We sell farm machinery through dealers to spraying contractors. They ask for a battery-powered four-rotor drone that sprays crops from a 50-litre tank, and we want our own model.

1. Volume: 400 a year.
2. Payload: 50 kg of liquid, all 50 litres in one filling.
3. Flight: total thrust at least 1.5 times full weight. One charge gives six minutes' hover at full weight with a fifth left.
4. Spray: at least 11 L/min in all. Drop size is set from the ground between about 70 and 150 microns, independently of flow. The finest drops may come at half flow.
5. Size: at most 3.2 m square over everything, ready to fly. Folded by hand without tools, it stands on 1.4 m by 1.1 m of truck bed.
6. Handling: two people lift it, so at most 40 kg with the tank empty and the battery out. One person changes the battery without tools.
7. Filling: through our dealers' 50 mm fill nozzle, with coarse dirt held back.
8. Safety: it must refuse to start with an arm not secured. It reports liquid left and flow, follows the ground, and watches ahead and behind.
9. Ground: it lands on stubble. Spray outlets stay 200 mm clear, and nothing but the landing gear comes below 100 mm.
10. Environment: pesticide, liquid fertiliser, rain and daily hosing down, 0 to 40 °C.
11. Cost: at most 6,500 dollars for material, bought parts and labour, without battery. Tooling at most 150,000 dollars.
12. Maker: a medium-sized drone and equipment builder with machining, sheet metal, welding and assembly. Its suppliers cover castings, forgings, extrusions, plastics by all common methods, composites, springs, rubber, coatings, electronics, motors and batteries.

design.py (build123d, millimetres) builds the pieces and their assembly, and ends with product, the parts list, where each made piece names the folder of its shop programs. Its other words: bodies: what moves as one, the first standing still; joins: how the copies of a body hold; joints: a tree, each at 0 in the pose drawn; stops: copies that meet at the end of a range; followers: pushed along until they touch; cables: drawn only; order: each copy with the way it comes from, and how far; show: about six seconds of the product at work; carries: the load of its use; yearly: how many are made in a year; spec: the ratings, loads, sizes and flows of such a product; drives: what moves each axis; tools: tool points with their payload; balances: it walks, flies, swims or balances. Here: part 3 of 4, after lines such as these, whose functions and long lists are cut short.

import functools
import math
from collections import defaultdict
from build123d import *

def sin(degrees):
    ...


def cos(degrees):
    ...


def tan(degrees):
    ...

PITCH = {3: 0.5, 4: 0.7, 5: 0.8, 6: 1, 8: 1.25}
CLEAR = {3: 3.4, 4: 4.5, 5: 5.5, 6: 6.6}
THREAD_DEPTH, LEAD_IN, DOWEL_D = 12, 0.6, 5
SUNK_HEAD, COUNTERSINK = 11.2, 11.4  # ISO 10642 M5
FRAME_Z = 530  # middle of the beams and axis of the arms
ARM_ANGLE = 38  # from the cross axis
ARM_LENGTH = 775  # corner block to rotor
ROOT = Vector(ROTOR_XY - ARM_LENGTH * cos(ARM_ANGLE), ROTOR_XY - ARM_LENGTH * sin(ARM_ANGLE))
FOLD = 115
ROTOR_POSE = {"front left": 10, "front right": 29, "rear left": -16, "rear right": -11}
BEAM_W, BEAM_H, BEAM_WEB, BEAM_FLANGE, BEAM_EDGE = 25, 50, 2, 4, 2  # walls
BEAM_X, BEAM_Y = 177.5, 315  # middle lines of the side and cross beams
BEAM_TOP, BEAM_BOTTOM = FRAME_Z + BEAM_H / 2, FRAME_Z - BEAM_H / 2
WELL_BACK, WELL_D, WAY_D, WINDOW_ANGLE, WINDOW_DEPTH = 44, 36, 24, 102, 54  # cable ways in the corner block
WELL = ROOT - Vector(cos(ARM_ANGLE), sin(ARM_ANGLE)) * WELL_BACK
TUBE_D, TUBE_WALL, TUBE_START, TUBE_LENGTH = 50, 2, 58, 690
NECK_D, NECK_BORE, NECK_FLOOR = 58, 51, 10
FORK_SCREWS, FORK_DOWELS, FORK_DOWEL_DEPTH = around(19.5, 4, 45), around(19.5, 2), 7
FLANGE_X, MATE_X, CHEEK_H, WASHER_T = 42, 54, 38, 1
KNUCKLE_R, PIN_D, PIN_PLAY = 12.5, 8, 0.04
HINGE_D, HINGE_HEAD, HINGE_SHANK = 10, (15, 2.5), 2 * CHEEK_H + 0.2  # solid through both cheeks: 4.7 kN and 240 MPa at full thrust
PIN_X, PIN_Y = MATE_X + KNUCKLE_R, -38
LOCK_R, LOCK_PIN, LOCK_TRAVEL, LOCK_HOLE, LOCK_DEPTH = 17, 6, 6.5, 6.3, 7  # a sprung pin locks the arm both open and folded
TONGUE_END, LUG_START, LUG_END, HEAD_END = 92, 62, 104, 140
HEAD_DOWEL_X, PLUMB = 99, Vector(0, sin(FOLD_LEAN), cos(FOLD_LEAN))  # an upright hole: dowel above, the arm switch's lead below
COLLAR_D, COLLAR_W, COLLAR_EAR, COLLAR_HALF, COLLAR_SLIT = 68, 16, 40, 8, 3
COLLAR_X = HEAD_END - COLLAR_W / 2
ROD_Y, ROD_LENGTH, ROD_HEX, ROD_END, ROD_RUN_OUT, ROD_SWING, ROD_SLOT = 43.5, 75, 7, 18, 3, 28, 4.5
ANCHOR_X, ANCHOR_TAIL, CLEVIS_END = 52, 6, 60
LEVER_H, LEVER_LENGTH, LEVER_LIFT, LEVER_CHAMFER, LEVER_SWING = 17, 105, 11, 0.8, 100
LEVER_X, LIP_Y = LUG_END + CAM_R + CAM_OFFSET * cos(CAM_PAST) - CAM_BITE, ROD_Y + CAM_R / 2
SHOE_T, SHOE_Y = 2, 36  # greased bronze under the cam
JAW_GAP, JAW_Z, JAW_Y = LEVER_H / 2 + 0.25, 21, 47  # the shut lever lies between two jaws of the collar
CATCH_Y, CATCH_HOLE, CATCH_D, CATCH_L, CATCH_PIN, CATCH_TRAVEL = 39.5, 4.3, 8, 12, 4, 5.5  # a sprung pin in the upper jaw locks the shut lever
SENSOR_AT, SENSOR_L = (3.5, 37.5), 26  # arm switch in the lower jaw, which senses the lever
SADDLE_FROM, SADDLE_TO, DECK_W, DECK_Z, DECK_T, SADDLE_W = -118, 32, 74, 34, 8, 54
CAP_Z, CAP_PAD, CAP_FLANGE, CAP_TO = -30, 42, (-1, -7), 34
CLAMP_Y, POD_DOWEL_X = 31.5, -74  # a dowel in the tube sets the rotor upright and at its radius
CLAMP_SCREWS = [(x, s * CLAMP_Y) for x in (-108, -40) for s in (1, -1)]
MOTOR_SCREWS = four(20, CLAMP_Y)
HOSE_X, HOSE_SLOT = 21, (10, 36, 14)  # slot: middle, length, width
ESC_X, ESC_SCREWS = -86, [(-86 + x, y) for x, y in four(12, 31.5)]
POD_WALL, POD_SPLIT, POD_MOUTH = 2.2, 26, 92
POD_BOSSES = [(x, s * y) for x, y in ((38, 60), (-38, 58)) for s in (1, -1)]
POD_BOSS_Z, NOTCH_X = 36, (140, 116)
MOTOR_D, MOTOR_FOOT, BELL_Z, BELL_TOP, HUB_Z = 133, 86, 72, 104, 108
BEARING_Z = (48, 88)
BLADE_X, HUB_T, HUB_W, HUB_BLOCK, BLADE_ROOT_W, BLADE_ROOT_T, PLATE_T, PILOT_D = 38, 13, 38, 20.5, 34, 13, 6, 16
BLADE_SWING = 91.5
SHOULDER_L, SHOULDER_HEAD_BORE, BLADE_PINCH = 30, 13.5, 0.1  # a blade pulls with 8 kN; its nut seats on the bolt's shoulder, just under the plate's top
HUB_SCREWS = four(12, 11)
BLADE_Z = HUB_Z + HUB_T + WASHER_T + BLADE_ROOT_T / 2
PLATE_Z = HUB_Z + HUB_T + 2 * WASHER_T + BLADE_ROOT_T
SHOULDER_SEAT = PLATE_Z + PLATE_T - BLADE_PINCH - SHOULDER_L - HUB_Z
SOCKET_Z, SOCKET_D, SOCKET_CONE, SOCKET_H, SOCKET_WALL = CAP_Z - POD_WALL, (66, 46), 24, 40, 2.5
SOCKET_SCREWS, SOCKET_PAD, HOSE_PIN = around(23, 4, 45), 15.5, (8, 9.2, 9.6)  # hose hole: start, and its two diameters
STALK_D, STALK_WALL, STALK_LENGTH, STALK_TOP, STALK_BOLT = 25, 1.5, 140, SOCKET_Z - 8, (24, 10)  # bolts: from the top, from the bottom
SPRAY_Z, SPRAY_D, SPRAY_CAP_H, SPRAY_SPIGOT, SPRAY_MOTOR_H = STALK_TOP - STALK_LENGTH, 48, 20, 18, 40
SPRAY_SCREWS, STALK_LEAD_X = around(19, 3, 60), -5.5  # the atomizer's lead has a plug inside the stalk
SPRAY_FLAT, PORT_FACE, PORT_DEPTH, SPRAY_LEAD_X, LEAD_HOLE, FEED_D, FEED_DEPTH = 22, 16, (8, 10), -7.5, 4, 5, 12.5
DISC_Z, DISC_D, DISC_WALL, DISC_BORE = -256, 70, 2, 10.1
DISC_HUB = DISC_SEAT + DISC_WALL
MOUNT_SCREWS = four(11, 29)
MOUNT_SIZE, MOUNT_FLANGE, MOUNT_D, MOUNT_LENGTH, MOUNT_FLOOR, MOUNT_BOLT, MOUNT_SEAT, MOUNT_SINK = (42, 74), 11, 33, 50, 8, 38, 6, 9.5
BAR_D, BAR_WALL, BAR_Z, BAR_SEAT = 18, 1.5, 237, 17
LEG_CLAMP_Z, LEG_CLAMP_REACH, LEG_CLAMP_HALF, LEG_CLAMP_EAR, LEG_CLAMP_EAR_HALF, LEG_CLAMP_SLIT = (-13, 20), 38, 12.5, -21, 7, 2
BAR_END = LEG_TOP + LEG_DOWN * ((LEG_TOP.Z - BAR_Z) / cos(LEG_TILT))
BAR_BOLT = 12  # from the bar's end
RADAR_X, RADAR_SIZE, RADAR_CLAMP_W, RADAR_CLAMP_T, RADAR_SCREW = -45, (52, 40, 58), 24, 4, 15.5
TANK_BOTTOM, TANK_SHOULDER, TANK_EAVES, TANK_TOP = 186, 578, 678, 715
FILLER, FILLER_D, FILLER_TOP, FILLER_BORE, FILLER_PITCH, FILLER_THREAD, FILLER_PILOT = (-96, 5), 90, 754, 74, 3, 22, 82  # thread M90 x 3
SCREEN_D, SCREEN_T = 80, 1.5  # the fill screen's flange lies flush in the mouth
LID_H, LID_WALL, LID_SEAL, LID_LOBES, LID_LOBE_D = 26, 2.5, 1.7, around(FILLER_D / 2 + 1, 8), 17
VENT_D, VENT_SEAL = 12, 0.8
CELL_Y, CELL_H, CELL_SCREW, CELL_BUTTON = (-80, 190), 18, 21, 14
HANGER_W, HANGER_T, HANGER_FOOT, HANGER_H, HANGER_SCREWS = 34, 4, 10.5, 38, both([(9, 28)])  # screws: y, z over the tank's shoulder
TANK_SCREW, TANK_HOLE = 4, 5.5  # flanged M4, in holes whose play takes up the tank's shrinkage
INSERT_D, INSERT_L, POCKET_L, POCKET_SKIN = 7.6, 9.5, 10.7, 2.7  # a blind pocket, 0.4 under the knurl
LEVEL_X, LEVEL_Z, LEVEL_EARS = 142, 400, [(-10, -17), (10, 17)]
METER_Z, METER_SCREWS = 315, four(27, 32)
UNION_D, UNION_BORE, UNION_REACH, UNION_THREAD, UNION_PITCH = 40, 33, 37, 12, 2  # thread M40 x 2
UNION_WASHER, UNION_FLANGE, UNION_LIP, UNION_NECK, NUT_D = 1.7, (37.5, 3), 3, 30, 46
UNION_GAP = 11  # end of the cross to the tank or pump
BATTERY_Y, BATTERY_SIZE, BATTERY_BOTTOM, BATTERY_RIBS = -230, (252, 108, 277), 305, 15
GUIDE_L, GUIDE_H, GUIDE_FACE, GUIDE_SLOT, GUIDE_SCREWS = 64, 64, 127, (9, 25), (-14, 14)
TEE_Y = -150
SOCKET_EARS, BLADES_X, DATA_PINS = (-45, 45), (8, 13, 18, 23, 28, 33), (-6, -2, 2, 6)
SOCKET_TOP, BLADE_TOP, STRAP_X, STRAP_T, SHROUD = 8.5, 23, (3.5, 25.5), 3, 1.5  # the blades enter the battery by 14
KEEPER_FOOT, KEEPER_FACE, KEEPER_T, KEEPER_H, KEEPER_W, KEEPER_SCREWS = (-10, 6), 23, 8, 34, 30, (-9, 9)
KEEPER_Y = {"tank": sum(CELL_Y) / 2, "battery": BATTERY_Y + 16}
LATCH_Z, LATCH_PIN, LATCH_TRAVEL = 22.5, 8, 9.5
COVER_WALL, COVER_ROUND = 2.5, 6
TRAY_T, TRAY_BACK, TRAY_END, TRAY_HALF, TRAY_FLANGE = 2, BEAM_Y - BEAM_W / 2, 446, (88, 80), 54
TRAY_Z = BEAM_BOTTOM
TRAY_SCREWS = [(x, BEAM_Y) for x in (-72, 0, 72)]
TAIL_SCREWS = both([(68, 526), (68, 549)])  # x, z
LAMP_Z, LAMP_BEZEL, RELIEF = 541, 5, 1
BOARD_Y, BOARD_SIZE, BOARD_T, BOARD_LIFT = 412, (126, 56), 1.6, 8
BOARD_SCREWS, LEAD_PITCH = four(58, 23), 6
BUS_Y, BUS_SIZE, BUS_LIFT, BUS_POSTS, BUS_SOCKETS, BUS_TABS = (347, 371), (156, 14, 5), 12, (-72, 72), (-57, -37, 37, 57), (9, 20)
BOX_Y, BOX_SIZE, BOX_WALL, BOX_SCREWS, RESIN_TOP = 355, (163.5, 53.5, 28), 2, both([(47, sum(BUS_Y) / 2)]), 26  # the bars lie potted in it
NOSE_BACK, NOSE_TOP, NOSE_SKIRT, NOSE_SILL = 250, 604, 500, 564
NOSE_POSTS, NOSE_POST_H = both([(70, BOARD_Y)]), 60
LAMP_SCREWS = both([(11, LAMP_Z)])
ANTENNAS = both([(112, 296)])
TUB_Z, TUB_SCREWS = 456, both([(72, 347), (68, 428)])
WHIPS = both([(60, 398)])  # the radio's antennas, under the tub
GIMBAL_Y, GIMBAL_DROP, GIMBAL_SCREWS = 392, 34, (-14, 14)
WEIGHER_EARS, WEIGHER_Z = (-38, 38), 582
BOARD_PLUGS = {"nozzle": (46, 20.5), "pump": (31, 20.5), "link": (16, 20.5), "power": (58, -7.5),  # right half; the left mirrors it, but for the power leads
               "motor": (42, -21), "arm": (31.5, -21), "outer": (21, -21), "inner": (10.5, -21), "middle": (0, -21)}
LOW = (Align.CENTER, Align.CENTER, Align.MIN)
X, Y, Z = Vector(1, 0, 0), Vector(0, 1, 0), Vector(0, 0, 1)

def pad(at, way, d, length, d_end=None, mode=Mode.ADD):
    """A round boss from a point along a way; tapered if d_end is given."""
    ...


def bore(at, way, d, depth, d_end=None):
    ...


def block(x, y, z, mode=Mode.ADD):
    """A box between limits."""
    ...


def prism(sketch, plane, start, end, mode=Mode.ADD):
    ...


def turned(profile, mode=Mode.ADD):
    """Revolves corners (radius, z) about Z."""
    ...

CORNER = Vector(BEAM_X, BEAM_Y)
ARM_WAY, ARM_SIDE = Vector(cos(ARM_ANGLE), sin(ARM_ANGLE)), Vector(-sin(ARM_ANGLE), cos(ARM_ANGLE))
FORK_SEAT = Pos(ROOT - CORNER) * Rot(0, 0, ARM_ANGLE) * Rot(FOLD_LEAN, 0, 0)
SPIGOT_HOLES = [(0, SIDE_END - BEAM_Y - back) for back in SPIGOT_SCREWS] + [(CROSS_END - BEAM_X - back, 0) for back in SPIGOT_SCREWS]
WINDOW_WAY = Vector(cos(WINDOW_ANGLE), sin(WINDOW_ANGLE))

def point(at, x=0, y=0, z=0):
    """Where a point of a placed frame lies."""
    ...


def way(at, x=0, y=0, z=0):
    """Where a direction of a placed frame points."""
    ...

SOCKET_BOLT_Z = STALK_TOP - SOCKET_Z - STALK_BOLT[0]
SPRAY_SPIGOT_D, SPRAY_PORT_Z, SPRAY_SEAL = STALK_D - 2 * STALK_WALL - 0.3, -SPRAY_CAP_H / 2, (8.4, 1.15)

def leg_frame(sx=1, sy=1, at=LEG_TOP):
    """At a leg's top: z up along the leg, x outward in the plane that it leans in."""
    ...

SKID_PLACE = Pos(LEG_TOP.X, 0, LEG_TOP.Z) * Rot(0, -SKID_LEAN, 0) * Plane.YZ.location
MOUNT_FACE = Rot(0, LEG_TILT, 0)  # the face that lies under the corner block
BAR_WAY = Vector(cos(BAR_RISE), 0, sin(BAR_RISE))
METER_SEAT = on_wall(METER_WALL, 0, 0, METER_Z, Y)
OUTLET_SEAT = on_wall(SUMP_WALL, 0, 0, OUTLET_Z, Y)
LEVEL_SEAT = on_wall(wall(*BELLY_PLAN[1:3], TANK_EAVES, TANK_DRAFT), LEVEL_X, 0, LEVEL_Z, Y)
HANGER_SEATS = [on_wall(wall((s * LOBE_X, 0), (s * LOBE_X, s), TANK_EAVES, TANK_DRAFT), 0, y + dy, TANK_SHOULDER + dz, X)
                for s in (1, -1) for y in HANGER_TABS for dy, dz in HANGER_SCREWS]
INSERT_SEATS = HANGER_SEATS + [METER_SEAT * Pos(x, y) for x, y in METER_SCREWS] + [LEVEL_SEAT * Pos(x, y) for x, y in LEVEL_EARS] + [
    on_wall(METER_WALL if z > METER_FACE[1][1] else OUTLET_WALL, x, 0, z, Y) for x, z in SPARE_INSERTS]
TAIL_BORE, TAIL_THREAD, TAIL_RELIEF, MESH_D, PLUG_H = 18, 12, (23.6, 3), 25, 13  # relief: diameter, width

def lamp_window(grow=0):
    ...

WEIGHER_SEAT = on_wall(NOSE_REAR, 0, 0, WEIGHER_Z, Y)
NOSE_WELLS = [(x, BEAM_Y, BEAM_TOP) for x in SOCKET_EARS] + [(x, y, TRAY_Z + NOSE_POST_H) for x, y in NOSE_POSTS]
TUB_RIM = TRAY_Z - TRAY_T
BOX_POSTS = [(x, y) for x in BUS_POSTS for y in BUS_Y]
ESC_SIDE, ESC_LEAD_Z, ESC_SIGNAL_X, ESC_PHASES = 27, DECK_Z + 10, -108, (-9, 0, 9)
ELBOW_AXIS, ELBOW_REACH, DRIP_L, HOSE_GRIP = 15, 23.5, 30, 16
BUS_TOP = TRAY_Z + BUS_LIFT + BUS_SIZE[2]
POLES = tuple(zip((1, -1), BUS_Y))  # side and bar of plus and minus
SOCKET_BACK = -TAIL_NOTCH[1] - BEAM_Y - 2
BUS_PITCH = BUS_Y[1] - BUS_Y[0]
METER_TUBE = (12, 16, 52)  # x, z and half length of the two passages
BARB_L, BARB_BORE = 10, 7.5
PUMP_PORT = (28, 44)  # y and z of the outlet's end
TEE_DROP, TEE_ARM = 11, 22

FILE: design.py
def make_hose_tee():
    """Hangs by a lug under z = 0; the 12 mm branch is on -x."""
    with BuildPart() as tee:
        pad((-9, -TEE_ARM, -TEE_DROP), Y, 14, 2 * TEE_ARM)
        pad((-9, 0, -TEE_DROP), -X, 18, TEE_ARM)
        block((-9, 7), (-6, 6), (-5, 0))
        bore((-9, -TEE_ARM, -TEE_DROP), Y, 8.2, 2 * TEE_ARM)
        bore((-9, 0, -TEE_DROP), -X, 8, TEE_ARM)
        bore((-15, 0, -TEE_DROP), -X, 12.2, TEE_ARM)
        bore((2, 0, 0), -Z, CLEAR[4], 5)
        bore((2, 0, -5), -Z, 7.6, 20)
    return tee.part


LEVEL_LEAD = Vector(sin(25), -cos(25))


def make_level_switch():
    """It senses through the tank's wall."""
    with BuildPart() as switch:
        with BuildSketch():
            SlotCenterPoint((0, 0), LEVEL_EARS[1], 11)
            with Locations(LEVEL_EARS):
                Circle(CLEAR[5] / 2, mode=Mode.SUBTRACT)
        extrude(amount=3)
        pad((0, 0, 0), Z, 24, 5)
        pad((0, 0, 5), Z, 17, 14)
        pad((0, 0, 11.5), LEVEL_LEAD, 12, 22)
    return switch.part

def make_fill_screen():
    r = FILLER_BORE / 2 - 0.5
    with BuildPart() as screen:
        turned([(0, -60), (r - 5, -60), (r, 0), (SCREEN_D / 2 - 0.3, 0), (SCREEN_D / 2 - 0.3, SCREEN_T), (r - 1.5, SCREEN_T), (r - 6.4, -58.5), (0, -58.5)])
        with Locations((0, 0, -30)), PolarLocations(r - 3, 12):  # mesh panels
            Box(12, 9, 44, mode=Mode.SUBTRACT)
    return screen.part


def make_strainer_mesh():
    with BuildPart() as mesh:
        turned([(MESH_D / 2 - 1, 10.5), (MESH_D / 2, 10.5), (MESH_D / 2, 0.4 - 2 * UNION_REACH - UNION_WASHER), (MESH_D / 2 - 1, 0.4 - 2 * UNION_REACH - UNION_WASHER)])
        with Locations((0, 0, -UNION_REACH)), PolarLocations(MESH_D / 2, 4):  # mesh panels
            Box(8, 12, 56, mode=Mode.SUBTRACT)
    return mesh.part


def make_vent_valve():
    with BuildPart() as valve:
        turned([(2, -10), (6, -10), (6, 0), (13, 0), (13, 5), (9, 8), (0, 8), (0, 5), (2, 5)])
        bore((-13, 0, 3), X, 3, 26)
    return valve.part


def make_radar():
    """Sits on a crossbar along x, and looks along +y."""
    w, d, h = RADAR_SIZE
    with BuildPart() as radar:
        with BuildSketch(Plane.XY.offset(1)):
            RectangleRounded(w, d, 4)
        extrude(amount=h)
        fillet(radar.edges().group_by(Axis.Z)[-1], 3)
        bore((-w, 0, 0), X, BAR_D, 2 * w)
        for s in (1, -1):
            bore((0, s * RADAR_SCREW, 1), Z, 4, 9)
    return radar.part


def make_gimbal_yoke():
    with BuildPart() as yoke:
        block((-27, 27), (-13, 13), (-7, 0))
        with BuildSketch(Plane.YZ):
            Rectangle(26, GIMBAL_DROP, align=(Align.CENTER, Align.MAX))
            with Locations((0, -GIMBAL_DROP)):
                Circle(13)
        extrude(amount=27, both=True)
        block((-20.1, 20.1), (-20, 20), (-60, -7), Mode.SUBTRACT)
        bore((-25, 0, -GIMBAL_DROP), X, 8.06, 50)
        for x in GIMBAL_SCREWS:
            bore((x, 0, 0), -Z, 3, 7)
    return yoke.part


def make_camera():
    with BuildPart() as camera:
        Box(40, 32, 32)
        fillet(camera.edges().filter_by(Axis.X), 9)
        pad((-24.9, 0, 0), X, 8, 49.8)
        for x, d in ((-8, 16), (11, 11)):  # lens and night lamp
            pad((x, 10, 0), Y, d, 11)
    return camera.part


def make_antenna():
    with BuildPart() as antenna:
        turned([(0, -9), (6, -9), (6, 0), (19, 0), (19, 8), (17, 10), (15, 56, 5), (0, 56)])
    return antenna.part


def make_link_antenna():
    with BuildPart() as antenna:
        turned([(0, -9), (6, -9), (6, 0), (9, 0), (9, 8), (5, 18), (4, 100, 3), (0, 100)])
    return antenna.part


def make_tail_lamp():
    """Along z from the tray's flange to the cover's window."""
    with BuildPart() as lamp:
        with BuildSketch():
            RectangleRounded(36, 26, 3)
        extrude(amount=7)
        prism(lamp_window(), Plane.XY, 7, 13.5)
        for x, _ in LAMP_SCREWS:
            bore((x, 0, 0), Z, 3, 6)
    return lamp.part


def module(w, d, h):
    with BuildPart() as case:
        with BuildSketch():
            RectangleRounded(w, d, 3)
        extrude(amount=h)
        chamfer(case.edges().group_by(Axis.Z)[-1], min(h / 4, 1.5))
    return case.part


CONTROLLER_Y, CONTROLLER_SIZE, RADIO_Y, RADIO_SIZE, PAD_SIZE = 356, (72, 44, 20), 358, (64, 36, 16), (56, 30, 3)


# ================= Standard parts

HEADS = {"ISO4762": {3: (5.5, 3, 2.5), 4: (7, 4, 3), 5: (8.5, 5, 4), 6: (10, 6, 5)},
         "ISO7380": {3: (5.7, 1.65, 2), 4: (7.6, 2.2, 2.5), 5: (9.5, 2.75, 3), 6: (10.5, 3.3, 4)}}  # diameter, height, key
LOCK_NUTS = {3: (5.5, 2.4, 4), 4: (7, 3.2, 5), 5: (8, 4.7, 6.2), 6: (10, 5.2, 7), 8: (13, 6.8, 9.2)}  # across flats, hexagon, height
PLAIN_WASHER = 1.6  # ISO 7089, M6 and M8
SCREW_FLANGE = (9.4, 0.8)  # ISO 7380-2, M4: diameter, thickness


def hexagon(across):
    with BuildSketch() as section:
        RegularPolygon(across / 2, 6, major_radius=False)
    return section.sketch


@functools.cache
def make_screw(standard, d, length):
    head, high, key = HEADS[standard][d]
    r, tip = head / 2, 0.4 if d == 3 else 0.6 * PITCH[d]
    crown = [(r, 0.9 * high), (r - 0.1 * high, high)] if standard == "ISO4762" else [(r, 0.15 * high), (0.88 * r, 0.45 * high), (0.66 * r, 0.78 * high), (0.4 * r + 0.3, high)]
    with BuildPart() as screw:
        turned([(0, -length), (d / 2 - tip, -length), (d / 2, tip - length), (d / 2, 0), (r, 0), *crown, (0, high)])
        prism(hexagon(key), Plane.XY, 0.45 * high, high, Mode.SUBTRACT)
    return screw.part


def make_flanged_screw(length):
    """ISO 7380-2, M4."""
    with BuildPart() as screw:
        add(make_screw("ISO7380", 4, length))
        pad((0, 0, 0), Z, *SCREW_FLANGE)
    return screw.part


def make_sunk_screw(length):
    """ISO 10642, M5; z = 0 is the top of its head."""
    with BuildPart() as screw:
        turned([(0, -length), (2, -length), (2.5, 0.5 - length), (2.5, 2.5 - SUNK_HEAD / 2), (SUNK_HEAD / 2, 0), (0, 0)])
        prism(hexagon(3), Plane.XY, -1.9, 0, Mode.SUBTRACT)
    return screw.part


def make_dowel(length):
    r = DOWEL_D / 2
    with BuildPart() as dowel:
        turned([(0, 0), (r - 0.5, 0), (r, 0.5), (r, length - 0.5), (r - 0.5, length), (0, length)])
    return dowel.part


def make_tapping_screw():
    with BuildPart() as screw:
        turned([(0, -13), (0.3, -13), (1.45, -10.7), (1.45, 0), (2.75, 0), (2.75, 1.4), (1.8, 2.4), (0, 2.4)])
        with Locations((0, 0, 2.4)), PolarLocations(0, 2, angular_range=180):
            Box(3, 0.7, 2.4, mode=Mode.SUBTRACT)
    return screw.part


def make_shoulder_screw():
    """ISO 7379, 8 x 30, M6."""
    r, head = PIN_D / 2 - 0.01, SHOULDER_L + 5.5
    with BuildPart() as screw:
        turned([(0, -11), (2.4, -11), (3, -10.4), (3, -2.6), (2.3, -2.6), (2.3, 0), (r, 0), (r, SHOULDER_L), (6.5, SHOULDER_L), (6.5, head - 0.5), (6, head), (0, head)])
        prism(hexagon(4), Plane.XY, head - 3.3, head, Mode.SUBTRACT)
    return screw.part


def make_lock_nut(d):
    across, hexagon_h, high = LOCK_NUTS[d]
    with BuildPart() as nut:
        prism(hexagon(across), Plane.XY, 0, hexagon_h)
        pad((0, 0, hexagon_h), Z, 0.94 * across, high - hexagon_h, 0.8 * across)
        bore((0, 0, 0), Z, d, high)
    return nut.part


def make_hexagon(across, d, length):
    """A thin nut or a hexagon post, tapped through."""
    with BuildPart() as post:
        prism(hexagon(across), Plane.XY, 0, length)
        bore((0, 0, 0), Z, d, length)
    return post.part


def make_ring(inside, outside, thick):
    with BuildPart() as ring:
        Cylinder(outside / 2, thick, align=LOW)
        Cylinder(inside / 2, thick, align=LOW, mode=Mode.SUBTRACT)
    return ring.part


def make_clinch_nut():
    with BuildPart() as nut:
        turned([(2, -0.9), (2.7, -0.9), (2.7, 0), (3.95, 0), (3.95, 2), (2, 2)])
    return nut.part


def make_tank_insert():
    with BuildPart() as insert:
        pad((0, 0, 0), -Z, INSERT_D, INSERT_L)
        bore((0, 0, 0), -Z, TANK_SCREW, INSERT_L)
    return insert.part


def make_o_ring():
    with BuildPart() as ring:
        Torus(3.25, 0.75)
    return ring.part


# ================= Where each copy lies, in the order of assembly
# Screws without a lock nut go into metal with thread locker, and the pump tails with PTFE tape; neither is drawn

places, bodies, order, joins = defaultdict(list), defaultdict(list), [], []
joints, stops, followers, drives, cables = [], [], [], [], []
bodies["frame"] = []


def listed(v):
    return [round(c, 4) + 0.0 for c in v]


def copy(piece, at, body="frame"):
    places[piece].append(at)
    bodies[body].append(name := f"{piece}-{len(places[piece])}")
    return name


def step(steps, names, side=None, travel=80):
    steps.append({"put": list(names)} | ({"from": listed(Vector(side).normalized()), "travel": travel} if side else {}))


def put(steps, piece, at, side=None, travel=80, body="frame"):
    """One copy, or a list of copies, from one side."""
    names = [copy(piece, a, body) for a in (at if isinstance(at, list) else [at])]
    step(steps, names, side, travel)
    return names if isinstance(at, list) else names[0]


def drive_in(steps, piece, frames, body="frame", travel=None):
    """Screws and nuts, which all come in along their own z."""
    length = float(piece.split("x")[-1]) if "x" in piece.split()[-1] else 13
    return put(steps, piece, frames, way(frames[0], z=1), travel or length + 6, body)


def group(steps, name, inner, side, travel=120):
    steps.append({"group": name, "steps": inner})
    step(steps, ["@" + name], side, travel)


def facing(at, x=0, y=0, z=0, axis=(0, 0, 1)):
    """A frame at a point of another, with its z along one of that frame's directions."""
    return Plane(origin=point(at, x, y, z), z_dir=way(at, *axis)).location


def hinge(name, on, moves, at, axis, **more):
    joints.append({"name": name, "type": "hinge", "on": on, "moves": moves, "at": listed(at), "axis": listed(axis), **more})


def slide(name, on, moves, at, axis, **more):
    joints.append({"name": name, "type": "slide", "on": on, "moves": moves, "at": listed(at), "axis": listed(axis), **more})


def plunger(piece, name, at, travel, on="frame"):
    """A bought spring plunger, screwed into the frame or another body; its pin is pulled along z."""
    step(order, unit := [copy(f"{piece} body", at, on), copy(f"{piece} pin", at, name)], way(at, z=1), 25)
    slide(name, on, name, at.position, way(at, z=1), range=[0, travel], holds_by=unit)
    stops.extend({"joint": name, "at": end, "between": unit[::-1]} for end in (0, travel))
    return unit[1]


HERE, DOWN = Location(), (0, 0, -1)
SIDES = {"rear left": (-1, -1), "rear right": (1, -1), "front left": (-1, 1), "front right": (1, 1)}
TURNED = {(1, 1): Rot(0, 0, 0), (-1, -1): Rot(0, 0, 180), (-1, 1): Rot(0, 180, 0), (1, -1): Rot(180, 0, 0)}
CORNERS = {s: Pos(0, 0, FRAME_Z) * turn * Pos(CORNER) for s, turn in TURNED.items()}
NOSE, TAIL = Location(), Rot(0, 0, 180)

# ---- Frame: each spigot is bonded with epoxy (4.3 MPa at full thrust), and its screws' cones leave it no play
nose_end, corners = [], {}
for steps, sy in ((order, -1), (nose_end, 1)):
    beam = put(steps, "Cross beam", Pos(0, sy * BEAM_Y, FRAME_Z))
    for sx in (-1, 1):
        corners[sx, sy] = put(steps, "Corner block", CORNERS[sx, sy], (sx, 0, 0), 45)
        joins.append([corners[sx, sy], beam, "glue"])
for sx, beam in zip((-1, 1), put(order, "Side beam", [Pos(sx * BEAM_X, 0, FRAME_Z) for sx in (-1, 1)], Y, 45)):
    joins += [[corners[sx, sy], beam, "glue"] for sy in (-1, 1)]
group(order, "nose end", nose_end, Y, 45)
SUNK_Z = BEAM_H / 2 - (COUNTERSINK - SUNK_HEAD) / 2
for up in (1, -1):
    drive_in(order, "Countersunk screw M5x16", [facing(HERE, sx * (BEAM_X + x), sy * (BEAM_Y + y), FRAME_Z + up * SUNK_Z, (0, 0, up)) for sx, sy in SIDES.values() for x, y in SPIGOT_HOLES])
for sx in (-1, 1):
    put(order, "Battery guide", Pos(sx * GUIDE_FACE, BATTERY_Y, FRAME_Z) * Rot(0, 0, 90 - 90 * sx), Z)
    heads = [facing(HERE, sx * (BEAM_X + BEAM_W / 2), BATTERY_Y, FRAME_Z + z, (sx, 0, 0)) for z in GUIDE_SCREWS]
    put(order, "Sleeve", [at * Pos(0, 0, -BEAM_W) for at in heads], sx * X, 30)
    drive_in(order, "Button screw M5x35", heads)
# The tank's keepers stand outside the beams, and the battery's, turned round, inside.
KEEPERS = {(sx, held): Pos(sx * BEAM_X, y, BEAM_TOP) * Rot(0, 0, 90 - 90 * sx + 180 * (held == "battery")) for sx in (-1, 1) for held, y in KEEPER_Y.items()}
put(order, "Keeper", list(KEEPERS.values()), Z, 30)
drive_in(order, "Button screw M5x10", [at * Pos(0, y, KEEPER_FOOT[1]) for at in KEEPERS.values() for y in KEEPER_SCREWS])
CELLS = [Pos(sx * BEAM_X, y, BEAM_TOP) for sx in (1, -1) for y in CELL_Y]
cells = put(order, "Load cell", CELLS, Z)
drive_in(order, "Button screw M4x12", [at * Pos(0, s * CELL_SCREW, 8) for at in CELLS for s in (1, -1)])

# ---- Landing gear
gear, CLAMPS = [], {}
for sx in (-1, 1):
    steps = gear if sx < 0 else []
    skid = put(steps, "Skid", Rot(0, 0, 90 - 90 * sx) * SKID_PLACE)
    for sy in (-1, 1):
        leg, up = leg_frame(sx, sy), way(leg_frame(sx, sy), z=1)
        CLAMPS[sx, sy] = at = Plane(origin=(sx * BAR_END.X, sy * BAR_END.Y, BAR_Z), x_dir=-sx * X + up * (sx * up.X), z_dir=up).location
        joins.append([put(steps, "Leg clamp", at, up, 290), skid, "clamp"])
        drive_in(steps, "Button screw M4x14", [facing(at, LEG_CLAMP_EAR, LEG_CLAMP_EAR_HALF, sum(LEG_CLAMP_Z) / 2, (0, 1, 0))])
        put(steps, "Leg mount", leg, up, 55)
        drive_in(steps, "Button screw M5x40", [facing(leg, MOUNT_D / 2, 0, -MOUNT_BOLT, (1, 0, 0))])
        drive_in(steps, "Lock nut M5", [facing(leg, -MOUNT_D / 2, 0, -MOUNT_BOLT, (-1, 0, 0))])
    if sx < 0:
        BARS = {sy: Plane(origin=(0, sy * BAR_END.Y, BAR_Z), x_dir=X, z_dir=X.cross(way(CLAMPS[-1, sy], y=1))).location for sy in (-1, 1)}
        bars = dict(zip((-1, 1), put(gear, "Crossbar", list(BARS.values()), X, 40)))
    else:
        group(gear, "right skid", steps, X, 40)
for at in CLAMPS.values():
    bolt = at * Pos(BAR_WAY * (BAR_SEAT + BAR_BOLT))
    drive_in(gear, "Button screw M4x30", [facing(bolt, y=LEG_CLAMP_HALF, axis=(0, 1, 0))])
    drive_in(gear, "Lock nut M4", [facing(bolt, y=-LEG_CLAMP_HALF, axis=(0, -1, 0))])
RADARS = [Pos(RADAR_X, -BAR_END.Y, BAR_Z) * TAIL, Pos(RADAR_X, BAR_END.Y, BAR_Z), Pos(RADAR_X + 70, BAR_END.Y, BAR_Z) * Rot(-90, 0, 0)]  # they look back, ahead and down
for at in RADARS:
    bar = bars[1 if at.position.Y > 0 else -1]
    joins.append([put(gear, "Radar", at, way(at, z=1), 30), bar, "clamp"])
    joins.append([put(gear, "Radar clamp", at, way(at, z=-1), 30), bar, "clamp"])
    drive_in(gear, "Button screw M4x12", [facing(at, 0, s * RADAR_SCREW, -1 - RADAR_CLAMP_T, DOWN) for s in (1, -1)])
group(order, "landing gear", gear, -Z, 100)
drive_in(order, "Cap screw M5x16", [facing(leg_frame(*s) * MOUNT_FACE, x, y, -MOUNT_SEAT, DOWN) for s in SIDES.values() for x, y in MOUNT_SCREWS])

# ---- The two bays
BOARD_Z = TRAY_Z + BOARD_LIFT
PLUGS = [TAIL * Pos(x, sum(BUS_Y) / 2, BUS_TOP) for x in BUS_SOCKETS]
for name, bay in (("tail bay", TAIL), ("nose bay", NOSE)):
    steps = []
    tray = put(steps, "Tray", bay * Pos(0, 0, TUB_RIM))
    joins += [[post, tray, "press"] for post in put(steps, "Board post", [bay * Pos(x, BOARD_Y + y, TUB_RIM) for x, y in BOARD_SCREWS], -Z, 15)]
    if bay is TAIL:
        joins += [[nut, tray, "press"] for nut in drive_in(steps, "Clinch nut M4", [facing(bay, x, TRAY_END - TRAY_T, z, (0, -1, 0)) for x, z in TAIL_SCREWS], travel=8)]
        put(steps, "Tail lamp", Plane(origin=(0, -TRAY_END, LAMP_Z), x_dir=X, z_dir=-Y).location, -Y, 20)
        drive_in(steps, "Button screw M3x6", [facing(bay, x, TRAY_END - TRAY_T, z, (0, -1, 0)) for x, z in LAMP_SCREWS])
        box = put(steps, "Bus box", bay * Pos(0, 0, TRAY_Z), Z)
        drive_in(steps, "Tapping screw", [facing(bay, x, y, TUB_RIM, DOWN) for x, y in BOX_SCREWS])
        put(steps, "Bus bar", [bay * Pos(0, y, TRAY_Z + BUS_LIFT) for y in BUS_Y], Z)
        drive_in(steps, "Tapping screw", [bay * Pos(x, y, BUS_TOP) for x, y in BOX_POSTS])
        sockets = put(steps, "Power socket", PLUGS, Z)
        drive_in(steps, "Button screw M4x8", [at * Pos(0, s * BUS_PITCH / 2, 3) for at in PLUGS for s in (1, -1)])
    else:
        pad_1 = put(steps, "Foam pad", Pos(0, CONTROLLER_Y, TRAY_Z), Z)
        joins += [[pad_1, tray, "glue"], [put(steps, "Flight controller", Pos(0, CONTROLLER_Y, TRAY_Z + PAD_SIZE[2]), Z), pad_1, "glue"]]
        put(steps, "Cover post", [Pos(x, y, TRAY_Z) for x, y in NOSE_POSTS], Z)
        drive_in(steps, "Button screw M4x8", [facing(HERE, x, y, TUB_RIM, DOWN) for x, y in NOSE_POSTS])
    put(steps, "Connector board", bay * Pos(0, BOARD_Y, BOARD_Z), Z)
    drive_in(steps, "Button screw M3x6", [bay * Pos(x, BOARD_Y + y, BOARD_Z + BOARD_T) for x, y in BOARD_SCREWS])
    group(order, name, steps, way(bay, y=1), 120)
    drive_in(order, "Button screw M4x6", [facing(bay, x, y, TUB_RIM, DOWN) for x, y in TRAY_SCREWS])
SOCKET_AT = TAIL * Pos(0, BEAM_Y, BEAM_TOP)
step(order, [copy(piece, SOCKET_AT) for piece in ("Battery socket", "Plus terminal", "Minus terminal")], Z)
drive_in(order, "Button screw M4x8", [SOCKET_AT * Pos(x, 0, 4) for x in SOCKET_EARS])
drive_in(order, "Button screw M5x8", [TAIL * Pos(s * x, y, BUS_TOP + STRAP_T) for s, y in POLES for x in BUS_TABS])
resin = copy("Potting", TAIL * Pos(0, 0, TRAY_Z))
order.append({"put": [resin], "in_place": "poured"})
joins.append([resin, box, "glue"])
joins += [[plug, socket, "press"] for plug, socket in zip(put(order, "Power plug", PLUGS, Z, 40), sockets)]  # their spring contacts hold them

steps = []
tub = put(steps, "Nose tub", HERE)
pad_2 = put(steps, "Foam pad", Pos(0, RADIO_Y, TUB_Z + COVER_WALL), Z)
joins += [[pad_2, tub, "glue"], [put(steps, "Radio", Pos(0, RADIO_Y, TUB_Z + COVER_WALL + PAD_SIZE[2]), Z), pad_2, "glue"]]
GIMBAL = Pos(0, GIMBAL_Y, TUB_Z)
step(steps, gimbal := [copy("Gimbal yoke", GIMBAL), copy("Camera", GIMBAL * Pos(0, 0, -GIMBAL_DROP), "camera")], -Z, 30)
drive_in(steps, "Button screw M3x8", [GIMBAL * Pos(x, 0, COVER_WALL) for x in GIMBAL_SCREWS])
put(steps, "Link antenna", [facing(HERE, x, y, TUB_Z, DOWN) for x, y in WHIPS], -Z, 20)
drive_in(steps, "Antenna nut", [Pos(x, y, TUB_Z + COVER_WALL) for x, y in WHIPS])
group(order, "tub", steps, -Z, 50)
drive_in(order, "Button screw M4x10", [facing(HERE, x, y, TUB_RIM - COVER_WALL, DOWN) for x, y in TUB_SCREWS], travel=60)
drive_in(order, "Lock nut M4", [Pos(x, y, TRAY_Z) for x, y in TUB_SCREWS])
hinge("camera pitch", "frame", "camera", point(GIMBAL, z=-GIMBAL_DROP), X, range=[-90, 20])
drives.append({"joint": "camera pitch", "by": gimbal, "rated": 0.05, "peak": 0.1, "speed": 90})

# ---- Arms, rotors and atomizers
ARMS, PODS, COLLARS, PARKED, UNLATCHED = {}, {}, {}, {}, {}

for side, (sx, sy) in SIDES.items():
    arm, rotor, rod, lever, catch, lock, disc = (f"{side} {link}" for link in ("arm", "rotor", "latch rod", "latch lever", "lever lock", "fold lock", "disc"))
    heading = math.degrees(math.atan2(sy * sin(ARM_ANGLE), sx * cos(ARM_ANGLE)))
    fold = CORNERS[sx, sy] * FORK_SEAT
    ARMS[side] = root = Pos(sx * ROOT.X, sy * ROOT.Y, FRAME_Z) * Rot(0, 0, heading)
    PODS[side] = pod = root * Pos(ARM_LENGTH, 0, 0)
    out, normal, hand = way(root, x=1), way(fold, z=1), sx * sy
    upright = Rot(0, 0, 0) if normal.Z > 0 else Rot(180, 0, 0)
    above = normal * math.copysign(1, normal.Z)

    dowels = put(order, "Dowel 5x12", [facing(fold, -FORK_DOWEL_DEPTH, y, z, (1, 0, 0)) for y, z in FORK_DOWELS], out, 15)
    joins += [[dowel, corners[sx, sy], "press"] for dowel in dowels]
    fork = put(order, "Hinge fork", fold, out, 40)
    drive_in(order, "Cap screw M6x20", [facing(fold, NECK_FLOOR, y, z, (1, 0, 0)) for y, z in FORK_SCREWS], travel=95)
    steps, pivot = [], fold * Pos(PIN_X, PIN_Y) * upright
    COLLARS[side] = clamp_at = fold * Pos(COLLAR_X, 0) * Rot(0, 0 if normal.Z > 0 else 180, 0)
    head = put(steps, "Arm head", fold, body=arm)
    tube = put(steps, "Arm tube", root * Pos(TUBE_START, 0, 0), out, 90, arm)
    dowel = put(steps, "Dowel 5x8", root * Pos(HEAD_DOWEL_X, 0, NECK_D / 2 - 8), Z, 15, arm)
    put(steps, "Grommet", facing(root, HEAD_DOWEL_X, 0, -NECK_D / 2, DOWN), -Z, 15, arm)
    collar = put(steps, "Arm collar", clamp_at, out, TUBE_LENGTH, arm)
    drive_in(steps, "Cap screw M5x16", [facing(clamp_at, 0, COLLAR_HALF, -COLLAR_EAR, (0, 1, 0))], arm)
    shoe = put(steps, "Cam shoe", Plane(origin=point(fold, LUG_END - SHOE_T), x_dir=-normal, z_dir=out).location, out, 10, arm)
    put(steps, "Hinge washer", pivot * Pos(0, 0, NECK_D / 2), above, 10, arm)
    put(steps, "Hinge washer", pivot * Pos(0, 0, -NECK_D / 2 - WASHER_T), -above, 10, arm)
    joins += [[tube, head, "glue"], [dowel, head, "press"], [collar, head, "clamp"], [shoe, head, "glue"]]
    group(order, arm, steps, out, 50)
    put(order, "Hinge pin", pivot * Pos(0, 0, CHEEK_H), above, 100)
    shoulder = facing(pivot, z=CHEEK_H - HINGE_SHANK, axis=DOWN)
    put(order, "Washer M8", shoulder, -above, 20)
    drive_in(order, "Lock nut M8", [shoulder * Pos(0, 0, PLAIN_WASHER)])
    lock_pin = plunger("Fold lock", lock, pivot * Pos(LOCK_R, 0, CHEEK_H), LOCK_TRAVEL)
    put(order, "Anchor pin", fold * Pos(ANCHOR_X, ROD_Y), above, 50, rod)
    link = put(order, "Latch rod", fold * Pos(ANCHOR_X - ANCHOR_TAIL, ROD_Y) * Rot(0, 90, 0), out, 70, rod)
    steps = []
    cam = put(steps, "Latch lever", fold * Pos(LEVER_X, ROD_Y), body=lever)
    put(steps, "Lever pin", fold * Pos(LEVER_X, ROD_Y), above, 25, rod)
    group(order, lever, steps, out, 40)
    catch_pin = plunger("Lever lock", catch, clamp_at * Pos(0, CATCH_Y, JAW_Z), CATCH_TRAVEL, arm)
    put(order, "Arm switch", clamp_at * Pos(*SENSOR_AT, -JAW_GAP - 0.25), -above, 30, arm)

    steps = []
    saddle = put(steps, "Pod saddle", pod, body=arm)
    joins.append([put(steps, "Dowel 5x12", pod * Pos(POD_DOWEL_X, 0, DECK_Z - 12), Z, 15, arm), saddle, "press"])
    put(steps, "Speed controller", pod * Pos(ESC_X, 0, DECK_Z), Z, 30, arm)
    drive_in(steps, "Button screw M3x10", [pod * Pos(x, y, DECK_Z + 3) for x, y in ESC_SCREWS], arm, 40)
    put(steps, "Pod top", pod, Z, 50, arm)
    spin = Pos(pod.position) * Rot(0, 0, ROTOR_POSE[side])
    motor = [copy("Motor base", pod, arm), copy("Motor bell", spin, rotor), copy("Motor stator", pod, arm), copy("Motor magnets", spin, rotor),
             *(copy("Motor bearing", pod * Pos(0, 0, z), arm) for z in BEARING_Z)]
    step(steps, motor, Z, 50)
    drive_in(steps, "Cap screw M5x16", [facing(pod, x, y, DECK_Z - DECK_T, DOWN) for x, y in MOTOR_SCREWS], arm, 40)
    group(order, f"{side} pod", steps, Z, 40)
    joins += [[saddle, tube, "clamp"], [put(order, "Pod cap", pod, -Z, 40, arm), tube, "clamp"]]
    drive_in(order, "Cap screw M5x40", [facing(pod, x, y, CAP_FLANGE[1], DOWN) for x, y in CLAMP_SCREWS], arm)
    put(order, "Pod bottom", pod, -Z, 80, arm)
    drive_in(order, "Tapping screw", [facing(pod, x, y, POD_BOSS_Z - POD_WALL, DOWN) for x, y in POD_BOSSES], arm, 85)
    socket, spray = pod * Pos(0, 0, SOCKET_Z), pod * Pos(0, 0, SPRAY_Z)
    put(order, "Stalk socket", socket, -Z, 20, arm)
    drive_in(order, "Cap screw M3x12", [facing(socket, x, y, -SOCKET_WALL, DOWN) for x, y in SOCKET_SCREWS], arm, 55)

    steps, case = [], spray * Pos(0, 0, -SPRAY_CAP_H)
    put(steps, "Atomizer cap", spray, body=arm)
    put(steps, "O-ring", case * Pos(0, 0, SPRAY_SEAL[1] / 2), -Z, 10, arm)
    step(steps, atomizer := [copy("Atomizer motor", case, arm), copy("Atomizer rotor", case, disc)], -Z, 20)
    drive_in(steps, "Cap screw M3x25", [spray * Pos(x, y) for x, y in SPRAY_SCREWS], arm, 45)
    elbow = put(steps, "Hose elbow", Plane(origin=point(spray, SPRAY_FLAT, 0, SPRAY_PORT_Z), x_dir=Z, z_dir=out).location, out, 15, arm)
    valve = put(steps, "Drip valve", spray * Pos(SPRAY_FLAT + ELBOW_AXIS, 0, SPRAY_PORT_Z + ELBOW_REACH), Z, 25, arm)
    joins.append([valve, elbow, "press"])  # the elbow's toothed collet grips the stem
    put(steps, "Spray disc", pod * Pos(0, 0, DISC_Z), -Z, 25, disc)
    drive_in(steps, "Button screw M4x8", [facing(pod, z=DISC_Z - DISC_HUB, axis=DOWN)], disc)
    put(steps, "Lead plug", pod * Pos(STALK_LEAD_X, 0, STALK_TOP - STALK_LENGTH / 2), Z, 25, arm)
    put(steps, "Stalk", spray, Z, 110, arm)
    drive_in(steps, "Cap screw M3x30", [facing(spray, 0, STALK_D / 2, STALK_BOLT[1], (0, 1, 0))], arm, 45)
    drive_in(steps, "Lock nut M3", [facing(spray, 0, -STALK_D / 2, STALK_BOLT[1], (0, -1, 0))], arm)
    group(order, f"{side} atomizer", steps, -Z, 45)
    drive_in(order, "Cap screw M3x35", [facing(socket, 0, SOCKET_PAD, SOCKET_BOLT_Z, (0, 1, 0))], arm)
    drive_in(order, "Lock nut M3", [facing(socket, 0, -SOCKET_PAD, SOCKET_BOLT_Z, (0, -1, 0))], arm)

    steps = []
    hub = put(steps, "Blade hub", spin * Pos(0, 0, HUB_Z), body=rotor)
    roots = [spin * Rot(0, 0, turn) * Pos(BLADE_X, 0) for turn in (0, 180)]
    put(steps, "Shoulder screw", [facing(at, z=HUB_Z + SHOULDER_SEAT + SHOULDER_L, axis=DOWN) for at in roots], -Z, 50, rotor)
    washers = put(steps, "Thrust washer", [at * Pos(0, 0, HUB_Z + HUB_T) for at in roots], Z, 40, rotor)
    blades = [put(steps, "Blade CCW" if hand > 0 else "Blade CW", at * Pos(0, 0, BLADE_Z), Z, 40, f"{side} blade {k + 1}") for k, at in enumerate(roots)]
    put(steps, "Thrust washer", [at * Pos(0, 0, PLATE_Z - WASHER_T) for at in roots], Z, 25, rotor)
    put(steps, "Blade plate", spin * Pos(0, 0, PLATE_Z), Z, 25, rotor)
    put(steps, "Washer M6", [at * Pos(0, 0, PLATE_Z + PLATE_T) for at in roots], Z, 20, rotor)
    drive_in(steps, "Lock nut M6", [at * Pos(0, 0, PLATE_Z + PLATE_T + PLAIN_WASHER) for at in roots], rotor)  # tightened home, they spring the plate on to the blades
    group(order, f"{side} rotor head", steps, Z, 20)
    drive_in(order, "Cap screw M4x40", [spin * Pos(x, y, PLATE_Z + PLATE_T) for x, y in HUB_SCREWS], rotor)

    PARKED[side] = {rotor: (hand * (heading + 90 - ROTOR_POSE[side])) % 360, f"{side} blade 1": 84, f"{side} blade 2": -84}
    UNLATCHED[side] = {lever: LEVER_SWING, rod: ROD_SWING, lock: LOCK_TRAVEL}
    hinge(rod, "frame", rod, point(fold, ANCHOR_X, ROD_Y), normal, range=[0, ROD_SWING], after={lever: LEVER_SWING}, holds_by=[cam, shoe])
    hinge(lever, rod, lever, point(fold, LEVER_X, ROD_Y), normal, range=[0, LEVER_SWING], after={catch: CATCH_TRAVEL}, holds_by=[catch_pin, cam])
    # The latch draws the open arm tight. The fold lock holds the folded arm, and is too weak to replace the latch.
    hinge(f"{side} fold", "frame", arm, pivot.position, -normal, range=[0, FOLD], after=PARKED[side] | UNLATCHED[side], holds_by=[lock_pin, head])
    hinge(rotor, arm, rotor, point(pod, z=HUB_Z), Z * hand)
    hinge(disc, arm, disc, point(pod, z=DISC_Z), -Z)
    stops += [{"joint": f"{side} fold", "at": at, "between": [head, fork]} for at in (0, FOLD)]
    stops += [{"joint": lever, "at": 0, "between": [cam, collar]}, {"joint": lever, "at": LEVER_SWING, "between": [cam, link]},
              {"joint": rod, "at": 0, "between": [link, head]}, {"joint": rod, "at": ROD_SWING, "between": [link, fork]}]
    for k, at in enumerate(roots):
        name = f"{side} blade {k + 1}"
        hinge(name, rotor, name, point(at, z=BLADE_Z), Z, range=[-BLADE_SWING, BLADE_SWING], holds_by=[washers[k], blades[k]])
        stops += [{"joint": name, "at": end, "between": [blades[k], hub]} for end in (-BLADE_SWING, BLADE_SWING)]
    drives += [{"joint": rotor, "by": motor[:2], "rated": 12, "peak": 23, "speed": 21600},  # 240 N of lift at 2,400 rpm, 430 N at 3,200
               {"joint": disc, "by": atomizer, "rated": 0.06, "peak": 0.2, "speed": 90000}]

# ---- Tank, pumps and meter
steps = []
tank = put(steps, "Tank", HERE)
for seat in INSERT_SEATS:
    joins.append([put(steps, "Tank insert", seat, way(seat, z=1), 20), tank, "press"])  # set hot, so that the plastic fills their knurls; these aren't drawn
hangers = []
for k, (side, sx) in enumerate((("Right", 1), ("Left", -1))):
    hangers.append(put(steps, f"{side} tank hanger", Pos(sx * BEAM_X, 0, TANK_SHOULDER), sx * X, 30))
    drive_in(steps, "Flanged screw M4x12", [seat * Pos(0, 0, HANGER_T) for seat in HANGER_SEATS[4 * k:4 * k + 4]])
    joins += [[hangers[-1], cell, "rests"] for cell in cells[2 * k:2 * k + 2]]
put(steps, "Flow meter", METER_SEAT, way(METER_SEAT, z=1), 30)
drive_in(steps, "Flanged screw M4x12", [METER_SEAT * Pos(x, y, 3) for x, y in METER_SCREWS], travel=45)
for sx in (-1, 1):
    for end in (1, -1):
        clip = Plane(origin=point(METER_SEAT, sx * METER_TUBE[0], end * (METER_TUBE[2] - BARB_L + 0.5), METER_TUBE[1]), x_dir=way(METER_SEAT, z=1), z_dir=way(METER_SEAT, y=end)).location
        put(steps, "Hose clip", clip, way(clip, z=1), 15)
put(steps, "Level switch", LEVEL_SEAT, way(LEVEL_SEAT, z=1), 20)
drive_in(steps, "Flanged screw M4x12", [LEVEL_SEAT * Pos(x, y, 3) for x, y in LEVEL_EARS], travel=30)
outward = way(OUTLET_SEAT, z=1)
CROSS = Plane(origin=point(OUTLET_SEAT, z=UNION_REACH + UNION_GAP), x_dir=X, z_dir=X.cross(-outward)).location
PORTS = {name: Plane(origin=CROSS.position + along * UNION_REACH, x_dir=across, z_dir=along).location
         for name, along, across in (("tank", -outward, X), ("strainer", outward, X), ("left", -X, -Y), ("right", X, Y))}
inner = []
spigot = put(inner, "Tank spigot", PORTS["tank"])
put(inner, "Union nut", PORTS["tank"], -outward, 30)
group(steps, "tank union", inner, outward, 20)
joins.append([spigot, tank, "weld"])
put(steps, "Union washer", PORTS["tank"] * Pos(0, 0, -0.15), outward, 25)
put(steps, "Outlet cross", CROSS, outward, 30)
put(steps, "Strainer mesh", PORTS["strainer"], outward, 90)
put(steps, "Union washer", PORTS["strainer"] * Pos(0, 0, -0.15), outward, 20)
put(steps, "Strainer plug", PORTS["strainer"], outward, 20)
put(steps, "Union nut", PORTS["strainer"], outward, 35)
PUMPS = {}
for side in ("left", "right"):
    port, inner, out = PORTS[side], [], way(PORTS[side], z=1)
    PUMPS[side] = at = port * Pos(0, 0, UNION_GAP)
    put(inner, "Pump tail", port)
    put(inner, "Union nut", port, out, 40)
    step(inner, pump := [copy("Pump", at), copy("Pump impeller", at, f"{side} impeller")], out, 25)
    put(inner, "Hose clip", at * Pos(0, PUMP_PORT[0], PUMP_PORT[1] - BARB_L + 0.5) * Rot(0, 0, 90), out, 15)
    put(inner, "Union washer", port * Pos(0, 0, -0.15), -out, 20)
    group(steps, f"{side} pump", inner, out, 30)
    hinge(f"{side} pump", "frame", f"{side} impeller", at.position, out)
    drives.append({"joint": f"{side} pump", "by": pump, "rated": 0.025, "peak": 0.05, "speed": 54000})  # 9,000 rpm; 6.5 L/min at 0.55 bar
MOUTH = Pos(*FILLER, FILLER_TOP)
joins.append([put(steps, "Filler neck", MOUTH, Z, 20), tank, "weld"])
put(steps, "Fill screen", MOUTH * Pos(0, 0, -SCREEN_T), Z, 70)
put(steps, "Lid gasket", MOUTH * Pos(0, 0, -0.15), Z, 10)
inner, LID = [], MOUTH * Pos(0, 0, LID_SEAL)
put(inner, "Tank lid", LID)
put(inner, "Vent gasket", LID * Pos(0, 0, LID_WALL - 0.1), Z, 10)
put(inner, "Vent valve", LID * Pos(0, 0, LID_WALL + VENT_SEAL), Z, 20)
drive_in(inner, "Vent nut", [facing(LID, axis=DOWN)], travel=35)
group(steps, "lid", inner, Z, 35)
group(order, "tank", steps, Z, 620)
TEES = {sx: Pos(sx * (BEAM_X - 2), TEE_Y, BEAM_BOTTOM) * Rot(0, 0, 90 - 90 * sx) for sx in (-1, 1)}
put(order, "Hose tee", list(TEES.values()), -Z, 30)
drive_in(order, "Button screw M4x10", [facing(at, 2, 0, -5, DOWN) for at in TEES.values()], travel=35)
TANK_PLUGS = {"left pump": (-147, -205, 484), "right pump": (187, -205, 490), "meter": (-142, -250, 476), "level": (142, -250, 476)}  # the tank unplugs here
put(order, "Lead plug", [facing(HERE, *at, (0, 1, 0)) for at in TANK_PLUGS.values()], -Z, 15)

# ---- Covers and battery
steps = []
put(steps, "Nose cover", HERE)
put(steps, "RTK antenna", [Pos(x, y, NOSE_TOP) for x, y in ANTENNAS], Z, 20)
drive_in(steps, "Antenna nut", [facing(HERE, x, y, NOSE_TOP - COVER_WALL, DOWN) for x, y in ANTENNAS])
put(steps, "Weighing hub", WEIGHER_SEAT, way(WEIGHER_SEAT, z=1), 20)
drive_in(steps, "Button screw M3x10", [WEIGHER_SEAT * Pos(x, 0, 3) for x in WEIGHER_EARS], travel=30)
drive_in(steps, "Lock nut M3", [facing(WEIGHER_SEAT, x, 0, -COVER_WALL, DOWN) for x in WEIGHER_EARS])
group(order, "nose cover", steps, Z, 260)
drive_in(order, "Button screw M4x8", [Pos(x, y, z + COVER_WALL) for x, y, z in NOSE_WELLS], travel=65)
put(order, "Tail cover", HERE, -Y, 190)
drive_in(order, "Button screw M4x8", [facing(TAIL, x, TRAY_END + COVER_WALL, z, (0, 1, 0)) for x, z in TAIL_SCREWS], travel=30)
battery = put(order, "Battery", Pos(0, BATTERY_Y, BATTERY_BOTTOM), Z, 460, "battery")
# The latches snap over the battery's shoulders and the hangers' lips. The hangers stay 1 clear of them, so the weighing is free.
latches = {}
for (sx, held), at in KEEPERS.items():
    x, outward = (KEEPER_FACE + KEEPER_T, 1) if held == "tank" else (KEEPER_FACE, -1)
    seat = Plane(origin=point(at, x, 0, LATCH_Z), x_dir=Z, z_dir=way(at, x=outward)).location
    latches[sx, held] = plunger("Spring latch", f"{'right' if sx > 0 else 'left'} {held} latch", seat, LATCH_TRAVEL)
slide("battery slide", "frame", "battery", (0, BATTERY_Y, FRAME_Z), Z, range=[0, 300], comes_out=True, holds_by=[latches[1, "battery"], battery],
      after={f"{side} battery latch": LATCH_TRAVEL for side in ("left", "right")})
stops.append({"joint": "battery slide", "at": 0, "between": [battery, "Battery guide-1"]})


# ================= Cables and hoses
# 66.6 V, 208 A in loaded hover and 590 A for seconds: battery > blade socket (400 A, 600 A peak) > two straps > two potted bus bars > four keyed plugs
#   > 8 AWG silicone pair in each arm (50 A, 145 A peak) > speed controller > three phase leads > motor. The motors are sensorless and have no brake.
# 66.6 V, 8.7 A at most: bus bars > tail board > 5 A fuse > nose board. On a board each outlet has a fuse of its own, which breaks 1,500 A:
#   2.5 A for an atomizer (1.5 A, held to 1.8 A by its driver), 1 A for a pump (0.5 A, tail board), 1 A for the converter, 1 A for the flight controller.
# The flight controller takes 66.6 V from both boards through diodes, and flies on either; it feeds the radio, and that the gimbal.
# 12 V, 1 A, from a converter on each board, for sensors only. Tail: rear radar, lamp, flow meter, level switch, two arm switches.
#   Nose: front and terrain radars, weighing hub, two arm switches.
# Each speed controller has a PWM line of its own from the flight controller. A CAN bus at 250 kbit/s (stubs to 6 m), which the rotors don't need, joins
#   atomizers, pumps, radars, flow meter, level switch, lamp, weighing hub and the battery's data pins; the load cells end at the weighing hub.
# The RTK antennas end at the flight controller, and the two link antennas at the radio. All sockets on the boards are sealed; the nose board's onward one is capped.
# Stop: the motor cut on the remote control disarms all drives, and the battery's own switch cuts the 66.6 V.
#   An open latch lever blocks arming; in flight it only warns.

RED, BLACK, CLEAR_HOSE = "red rubber", "black rubber", "clear"
ARM_HINGE = (NECK_FLOOR, 46, 66, 200)  # stations in the fork and in the arm; the cables slide through them as it folds
SLEEVE_CABLE = 23  # a braided sleeve round all of them guards them there, and is stiff enough to push them back into the tube
SLACK_FROM, SLACK_TO, SLACK_R, SLACK_STEPS = 235, 625, 16, 17  # they lie coiled in the tube, which gives the 70 mm that the fold draws out


def cable(d, finish, corners, arm=None):
    """A cable along straights and bends of three diameters; with arm = (body, k), the corners from the k-th on move with that body."""
    corners, through = [Vector(c) for c in corners], []
    ways = [(b - a).normalized() for a, b in zip(corners, corners[1:])]
    for k, corner in enumerate(corners):
        before, after = ways[max(k - 1, 0)], ways[min(k, len(ways) - 1)]
        lead = 3.15 * d * tan(before.get_angle(after) / 2)
        ends = [(corner - before * lead, before), (corner + after * lead, after)] if lead > 0.6 else [(corner, (before + after).normalized())]
        through += [[arm[0] if arm and k >= arm[1] else "frame", listed(at), listed(along)] for at, along in ends]
    cables.append({"d": d, "finish": finish, "through": through})


def flipped(corners, sx=1, sy=1):
    return [Vector(sx * c.X, sy * c.Y, c.Z) for c in map(Vector, corners)]


def plug_lead(name, sx, height):
    """From a socket of the nose board up to a height."""
    x, y = BOARD_PLUGS[name]
    return [(sx * x, BOARD_Y + y, BOARD_Z + BOARD_T), (sx * x, BOARD_Y + y, height)]


# Ways at the corner +x +y; u is across the way, toward the inside of the bend in the corner block, and z is from the arm's axis.
def in_arm(x, u, z):
    return ROOT + ARM_WAY * x + ARM_SIDE * u + Z * (FRAME_Z + z)


def in_pod(corners):
    return [in_arm(ARM_LENGTH + x, u, z) for x, u, z in corners]


def in_window(out, u, z):
    return WELL + WINDOW_WAY * out + WINDOW_WAY.cross(Z) * u + Z * (FRAME_Z + z)


def in_well(u, z):
    return WELL + (WINDOW_WAY + ARM_WAY).normalized() * u / sin((WINDOW_ANGLE - ARM_ANGLE) / 2) + Z * (FRAME_Z + z)


def window_to_beam(u, z, x, height):
    return [in_window(84, u, z), in_window(16, u, z), (BEAM_X + x, 293 + x / 2, FRAME_Z + height)]


def arm_cable(d, finish, side, start, slot, phase, end):
    sx, sy = SIDES[side]
    coil = [in_arm(SLACK_FROM + (SLACK_TO - SLACK_FROM) * k / SLACK_STEPS, SLACK_R * cos(phase + 60 * k), SLACK_R * sin(phase + 60 * k)) for k in range(SLACK_STEPS + 1)]
    cable(d, finish, flipped(start + [in_arm(x, *slot) for x in ARM_HINGE] + coil + end, sx, sy), (f"{side} arm", len(start) + 2))


WIRE_Y = 48.5
for side, (sx, sy) in SIDES.items():
    for pole, finish, slot, phase, plug_z, lane in ((1, RED, (-3.4, 7), 120, 26.5, -3.5), (-1, BLACK, (-0.5, 1), 185, 17.5, 3.3)):
        x, y, z = BUS_SOCKETS[-1 if sy < 0 else -2], sum(BUS_Y) / 2 + 10, BUS_TOP + plug_z
        start = [(x, y, z), (x, y + (34 if sy < 0 else 42), z + 7)]
        if sy < 0:
            start += [in_window(106, *slot), in_well(*slot)]
        else:  # from the tail bay through the side beam
            start += [in_window(114, lane, -6.5)] + window_to_beam(lane, -6.5, lane, -1)[1:]
            start = flipped(start, 1, -1) + [(BEAM_X + lane, 278, FRAME_Z - 1), in_arm((BEAM_X + lane - ROOT.X + slot[0] * sin(ARM_ANGLE)) / cos(ARM_ANGLE), slot[0], slot[1] - 2)]
        end = [(-110, 6 * pole, 10), (56, 6 * pole, 10), (56, WIRE_Y * pole, 10), (-20, WIRE_Y * pole, 10), (-52, WIRE_Y * pole, ESC_LEAD_Z), (ESC_X, WIRE_Y * pole, ESC_LEAD_Z), (ESC_X, ESC_SIDE * pole, ESC_LEAD_Z)]
        arm_cable(6.5, finish, side, start, slot, phase, in_pod(end))
    for u in ESC_PHASES:
        cable(5, BLACK, flipped(in_pod([(ESC_X + 41, u, DECK_Z + 13), (-math.sqrt(30 ** 2 - u ** 2), u, DECK_Z + 13)]), sx, sy), (f"{side} arm", 0))

    def from_board(name, height, slot):
        return plug_lead(name, 1, height) + [(92, BOARD_Y + BOARD_PLUGS[name][1], height), in_window(96, *slot), in_well(*slot)]

    arm_cable(4, BLACK, side, from_board("motor", 550, (2.4, 5.2)), (2.4, 5.2), 65, in_pod(
        [(-110, 14, 3), (50, 14, 3), (50, 42, 3), (ESC_SIGNAL_X, 42, 3), (ESC_SIGNAL_X, 42, ESC_LEAD_Z), (ESC_SIGNAL_X, ESC_SIDE, ESC_LEAD_Z)]))
    arm_cable(3.5, BLACK, side, from_board("nozzle", 548, (4.9, 1.2)), (4.9, 1.2), 10, in_pod(
        [(-110, 0, -14), (STALK_LEAD_X, 0, -14), (STALK_LEAD_X, 0, -132), (SPRAY_LEAD_X, 0, -156), (SPRAY_LEAD_X, 0, SPRAY_Z - SPRAY_CAP_H)]))
    start = from_board("arm", 554, (7, -2.5)) + [in_arm(x, 7, -2.5) for x in ARM_HINGE[:2]]
    loop = [(x, 7, -2.5) for x in ARM_HINGE[2:]] + [(225, 7, -2.5), (225, -4, -15), (HEAD_DOWEL_X + 30, 0, -14), (HEAD_DOWEL_X, 0, -14), (HEAD_DOWEL_X, 0, -48)]
    tail = [point(COLLARS[side], *SENSOR_AT, -JAW_GAP - 0.25 - SENSOR_L - drop) for drop in (20, 0)]
    cable(2.5, BLACK, flipped(start + [in_arm(*at) for at in loop], sx, sy) + tail, (f"{side} arm", len(start)))
    cable(SLEEVE_CABLE, BLACK, flipped([in_arm(x, 0, 0) for x in (0, *ARM_HINGE)], sx, sy), (f"{side} arm", 3))

    # The hose comes along the side beam from its tee, and up through the corner block.
    tee, riser, elbow = flipped([point(TEES[1], -9, sy * 6, -TEE_DROP)], 1, sy)[0], in_arm(-WELL_BACK - 12.6, 0, -7), SPRAY_FLAT + ELBOW_AXIS
    start = [tee, (tee.X, 183, tee.Z), (BEAM_X, 222, 472), (riser.X, riser.Y, 472), riser]
    arm_cable(8, BLACK, side, start, (0, -7), -90, in_pod(
        [(-110, 0, -3), (HOSE_X, 0, -3), (HOSE_X, 0, -70), (elbow, 0, -118), (elbow, 0, SPRAY_Z + SPRAY_PORT_Z + ELBOW_REACH + DRIP_L - HOSE_GRIP)]))

# ---- Tail board to the nose: the nose board's supply in the right beam, the flight controller's tail lead in the left
CONTROLLER_TOP = TRAY_Z + PAD_SIZE[2] + CONTROLLER_SIZE[2]


def to_side_beam(start):
    """From over the nose board into the right beam."""
    return start + [in_window(76, -7.5, 0)] + window_to_beam(-7.5, 0, 0, 5.5)[1:]


from_tail = flipped(to_side_beam(plug_lead("link", 1, 555) + [(70, BOARD_Y + 14, 555), (104, 404, 545)]), 1, -1)
cable(5, BLACK, from_tail + to_side_beam(plug_lead("power", 1, 535) + [(100, 394, 535)])[::-1])
cable(5, BLACK, flipped(from_tail + to_side_beam([(CONTROLLER_SIZE[0] / 2, CONTROLLER_Y + 14, CONTROLLER_TOP - 12), (96, CONTROLLER_Y + 14, CONTROLLER_TOP - 12)])[::-1], -1))
for finish, y, dy, z in ((RED, BUS_Y[0], -LEAD_PITCH / 2, 544), (BLACK, BUS_Y[1], LEAD_PITCH / 2, 540)):  # soldered to the bars and to the board
    x, (u, v) = BUS_POSTS[1] + 4.5, BOARD_PLUGS["power"]
    cable(2.5, finish, flipped([(x, y, BUS_TOP), (x, y, z), (x, BOARD_Y + v + dy, z), (u, BOARD_Y + v + dy, z), (u, BOARD_Y + v + dy, BOARD_Z + BOARD_T)], -1, -1))
x = BOARD_PLUGS["outer"][0]  # the battery's data pins
cable(3, BLACK, flipped([(x, BEAM_Y + SOCKET_BACK, BEAM_TOP + 5)] + plug_lead("outer", 1, BEAM_TOP + 5)[::-1], -1, -1))
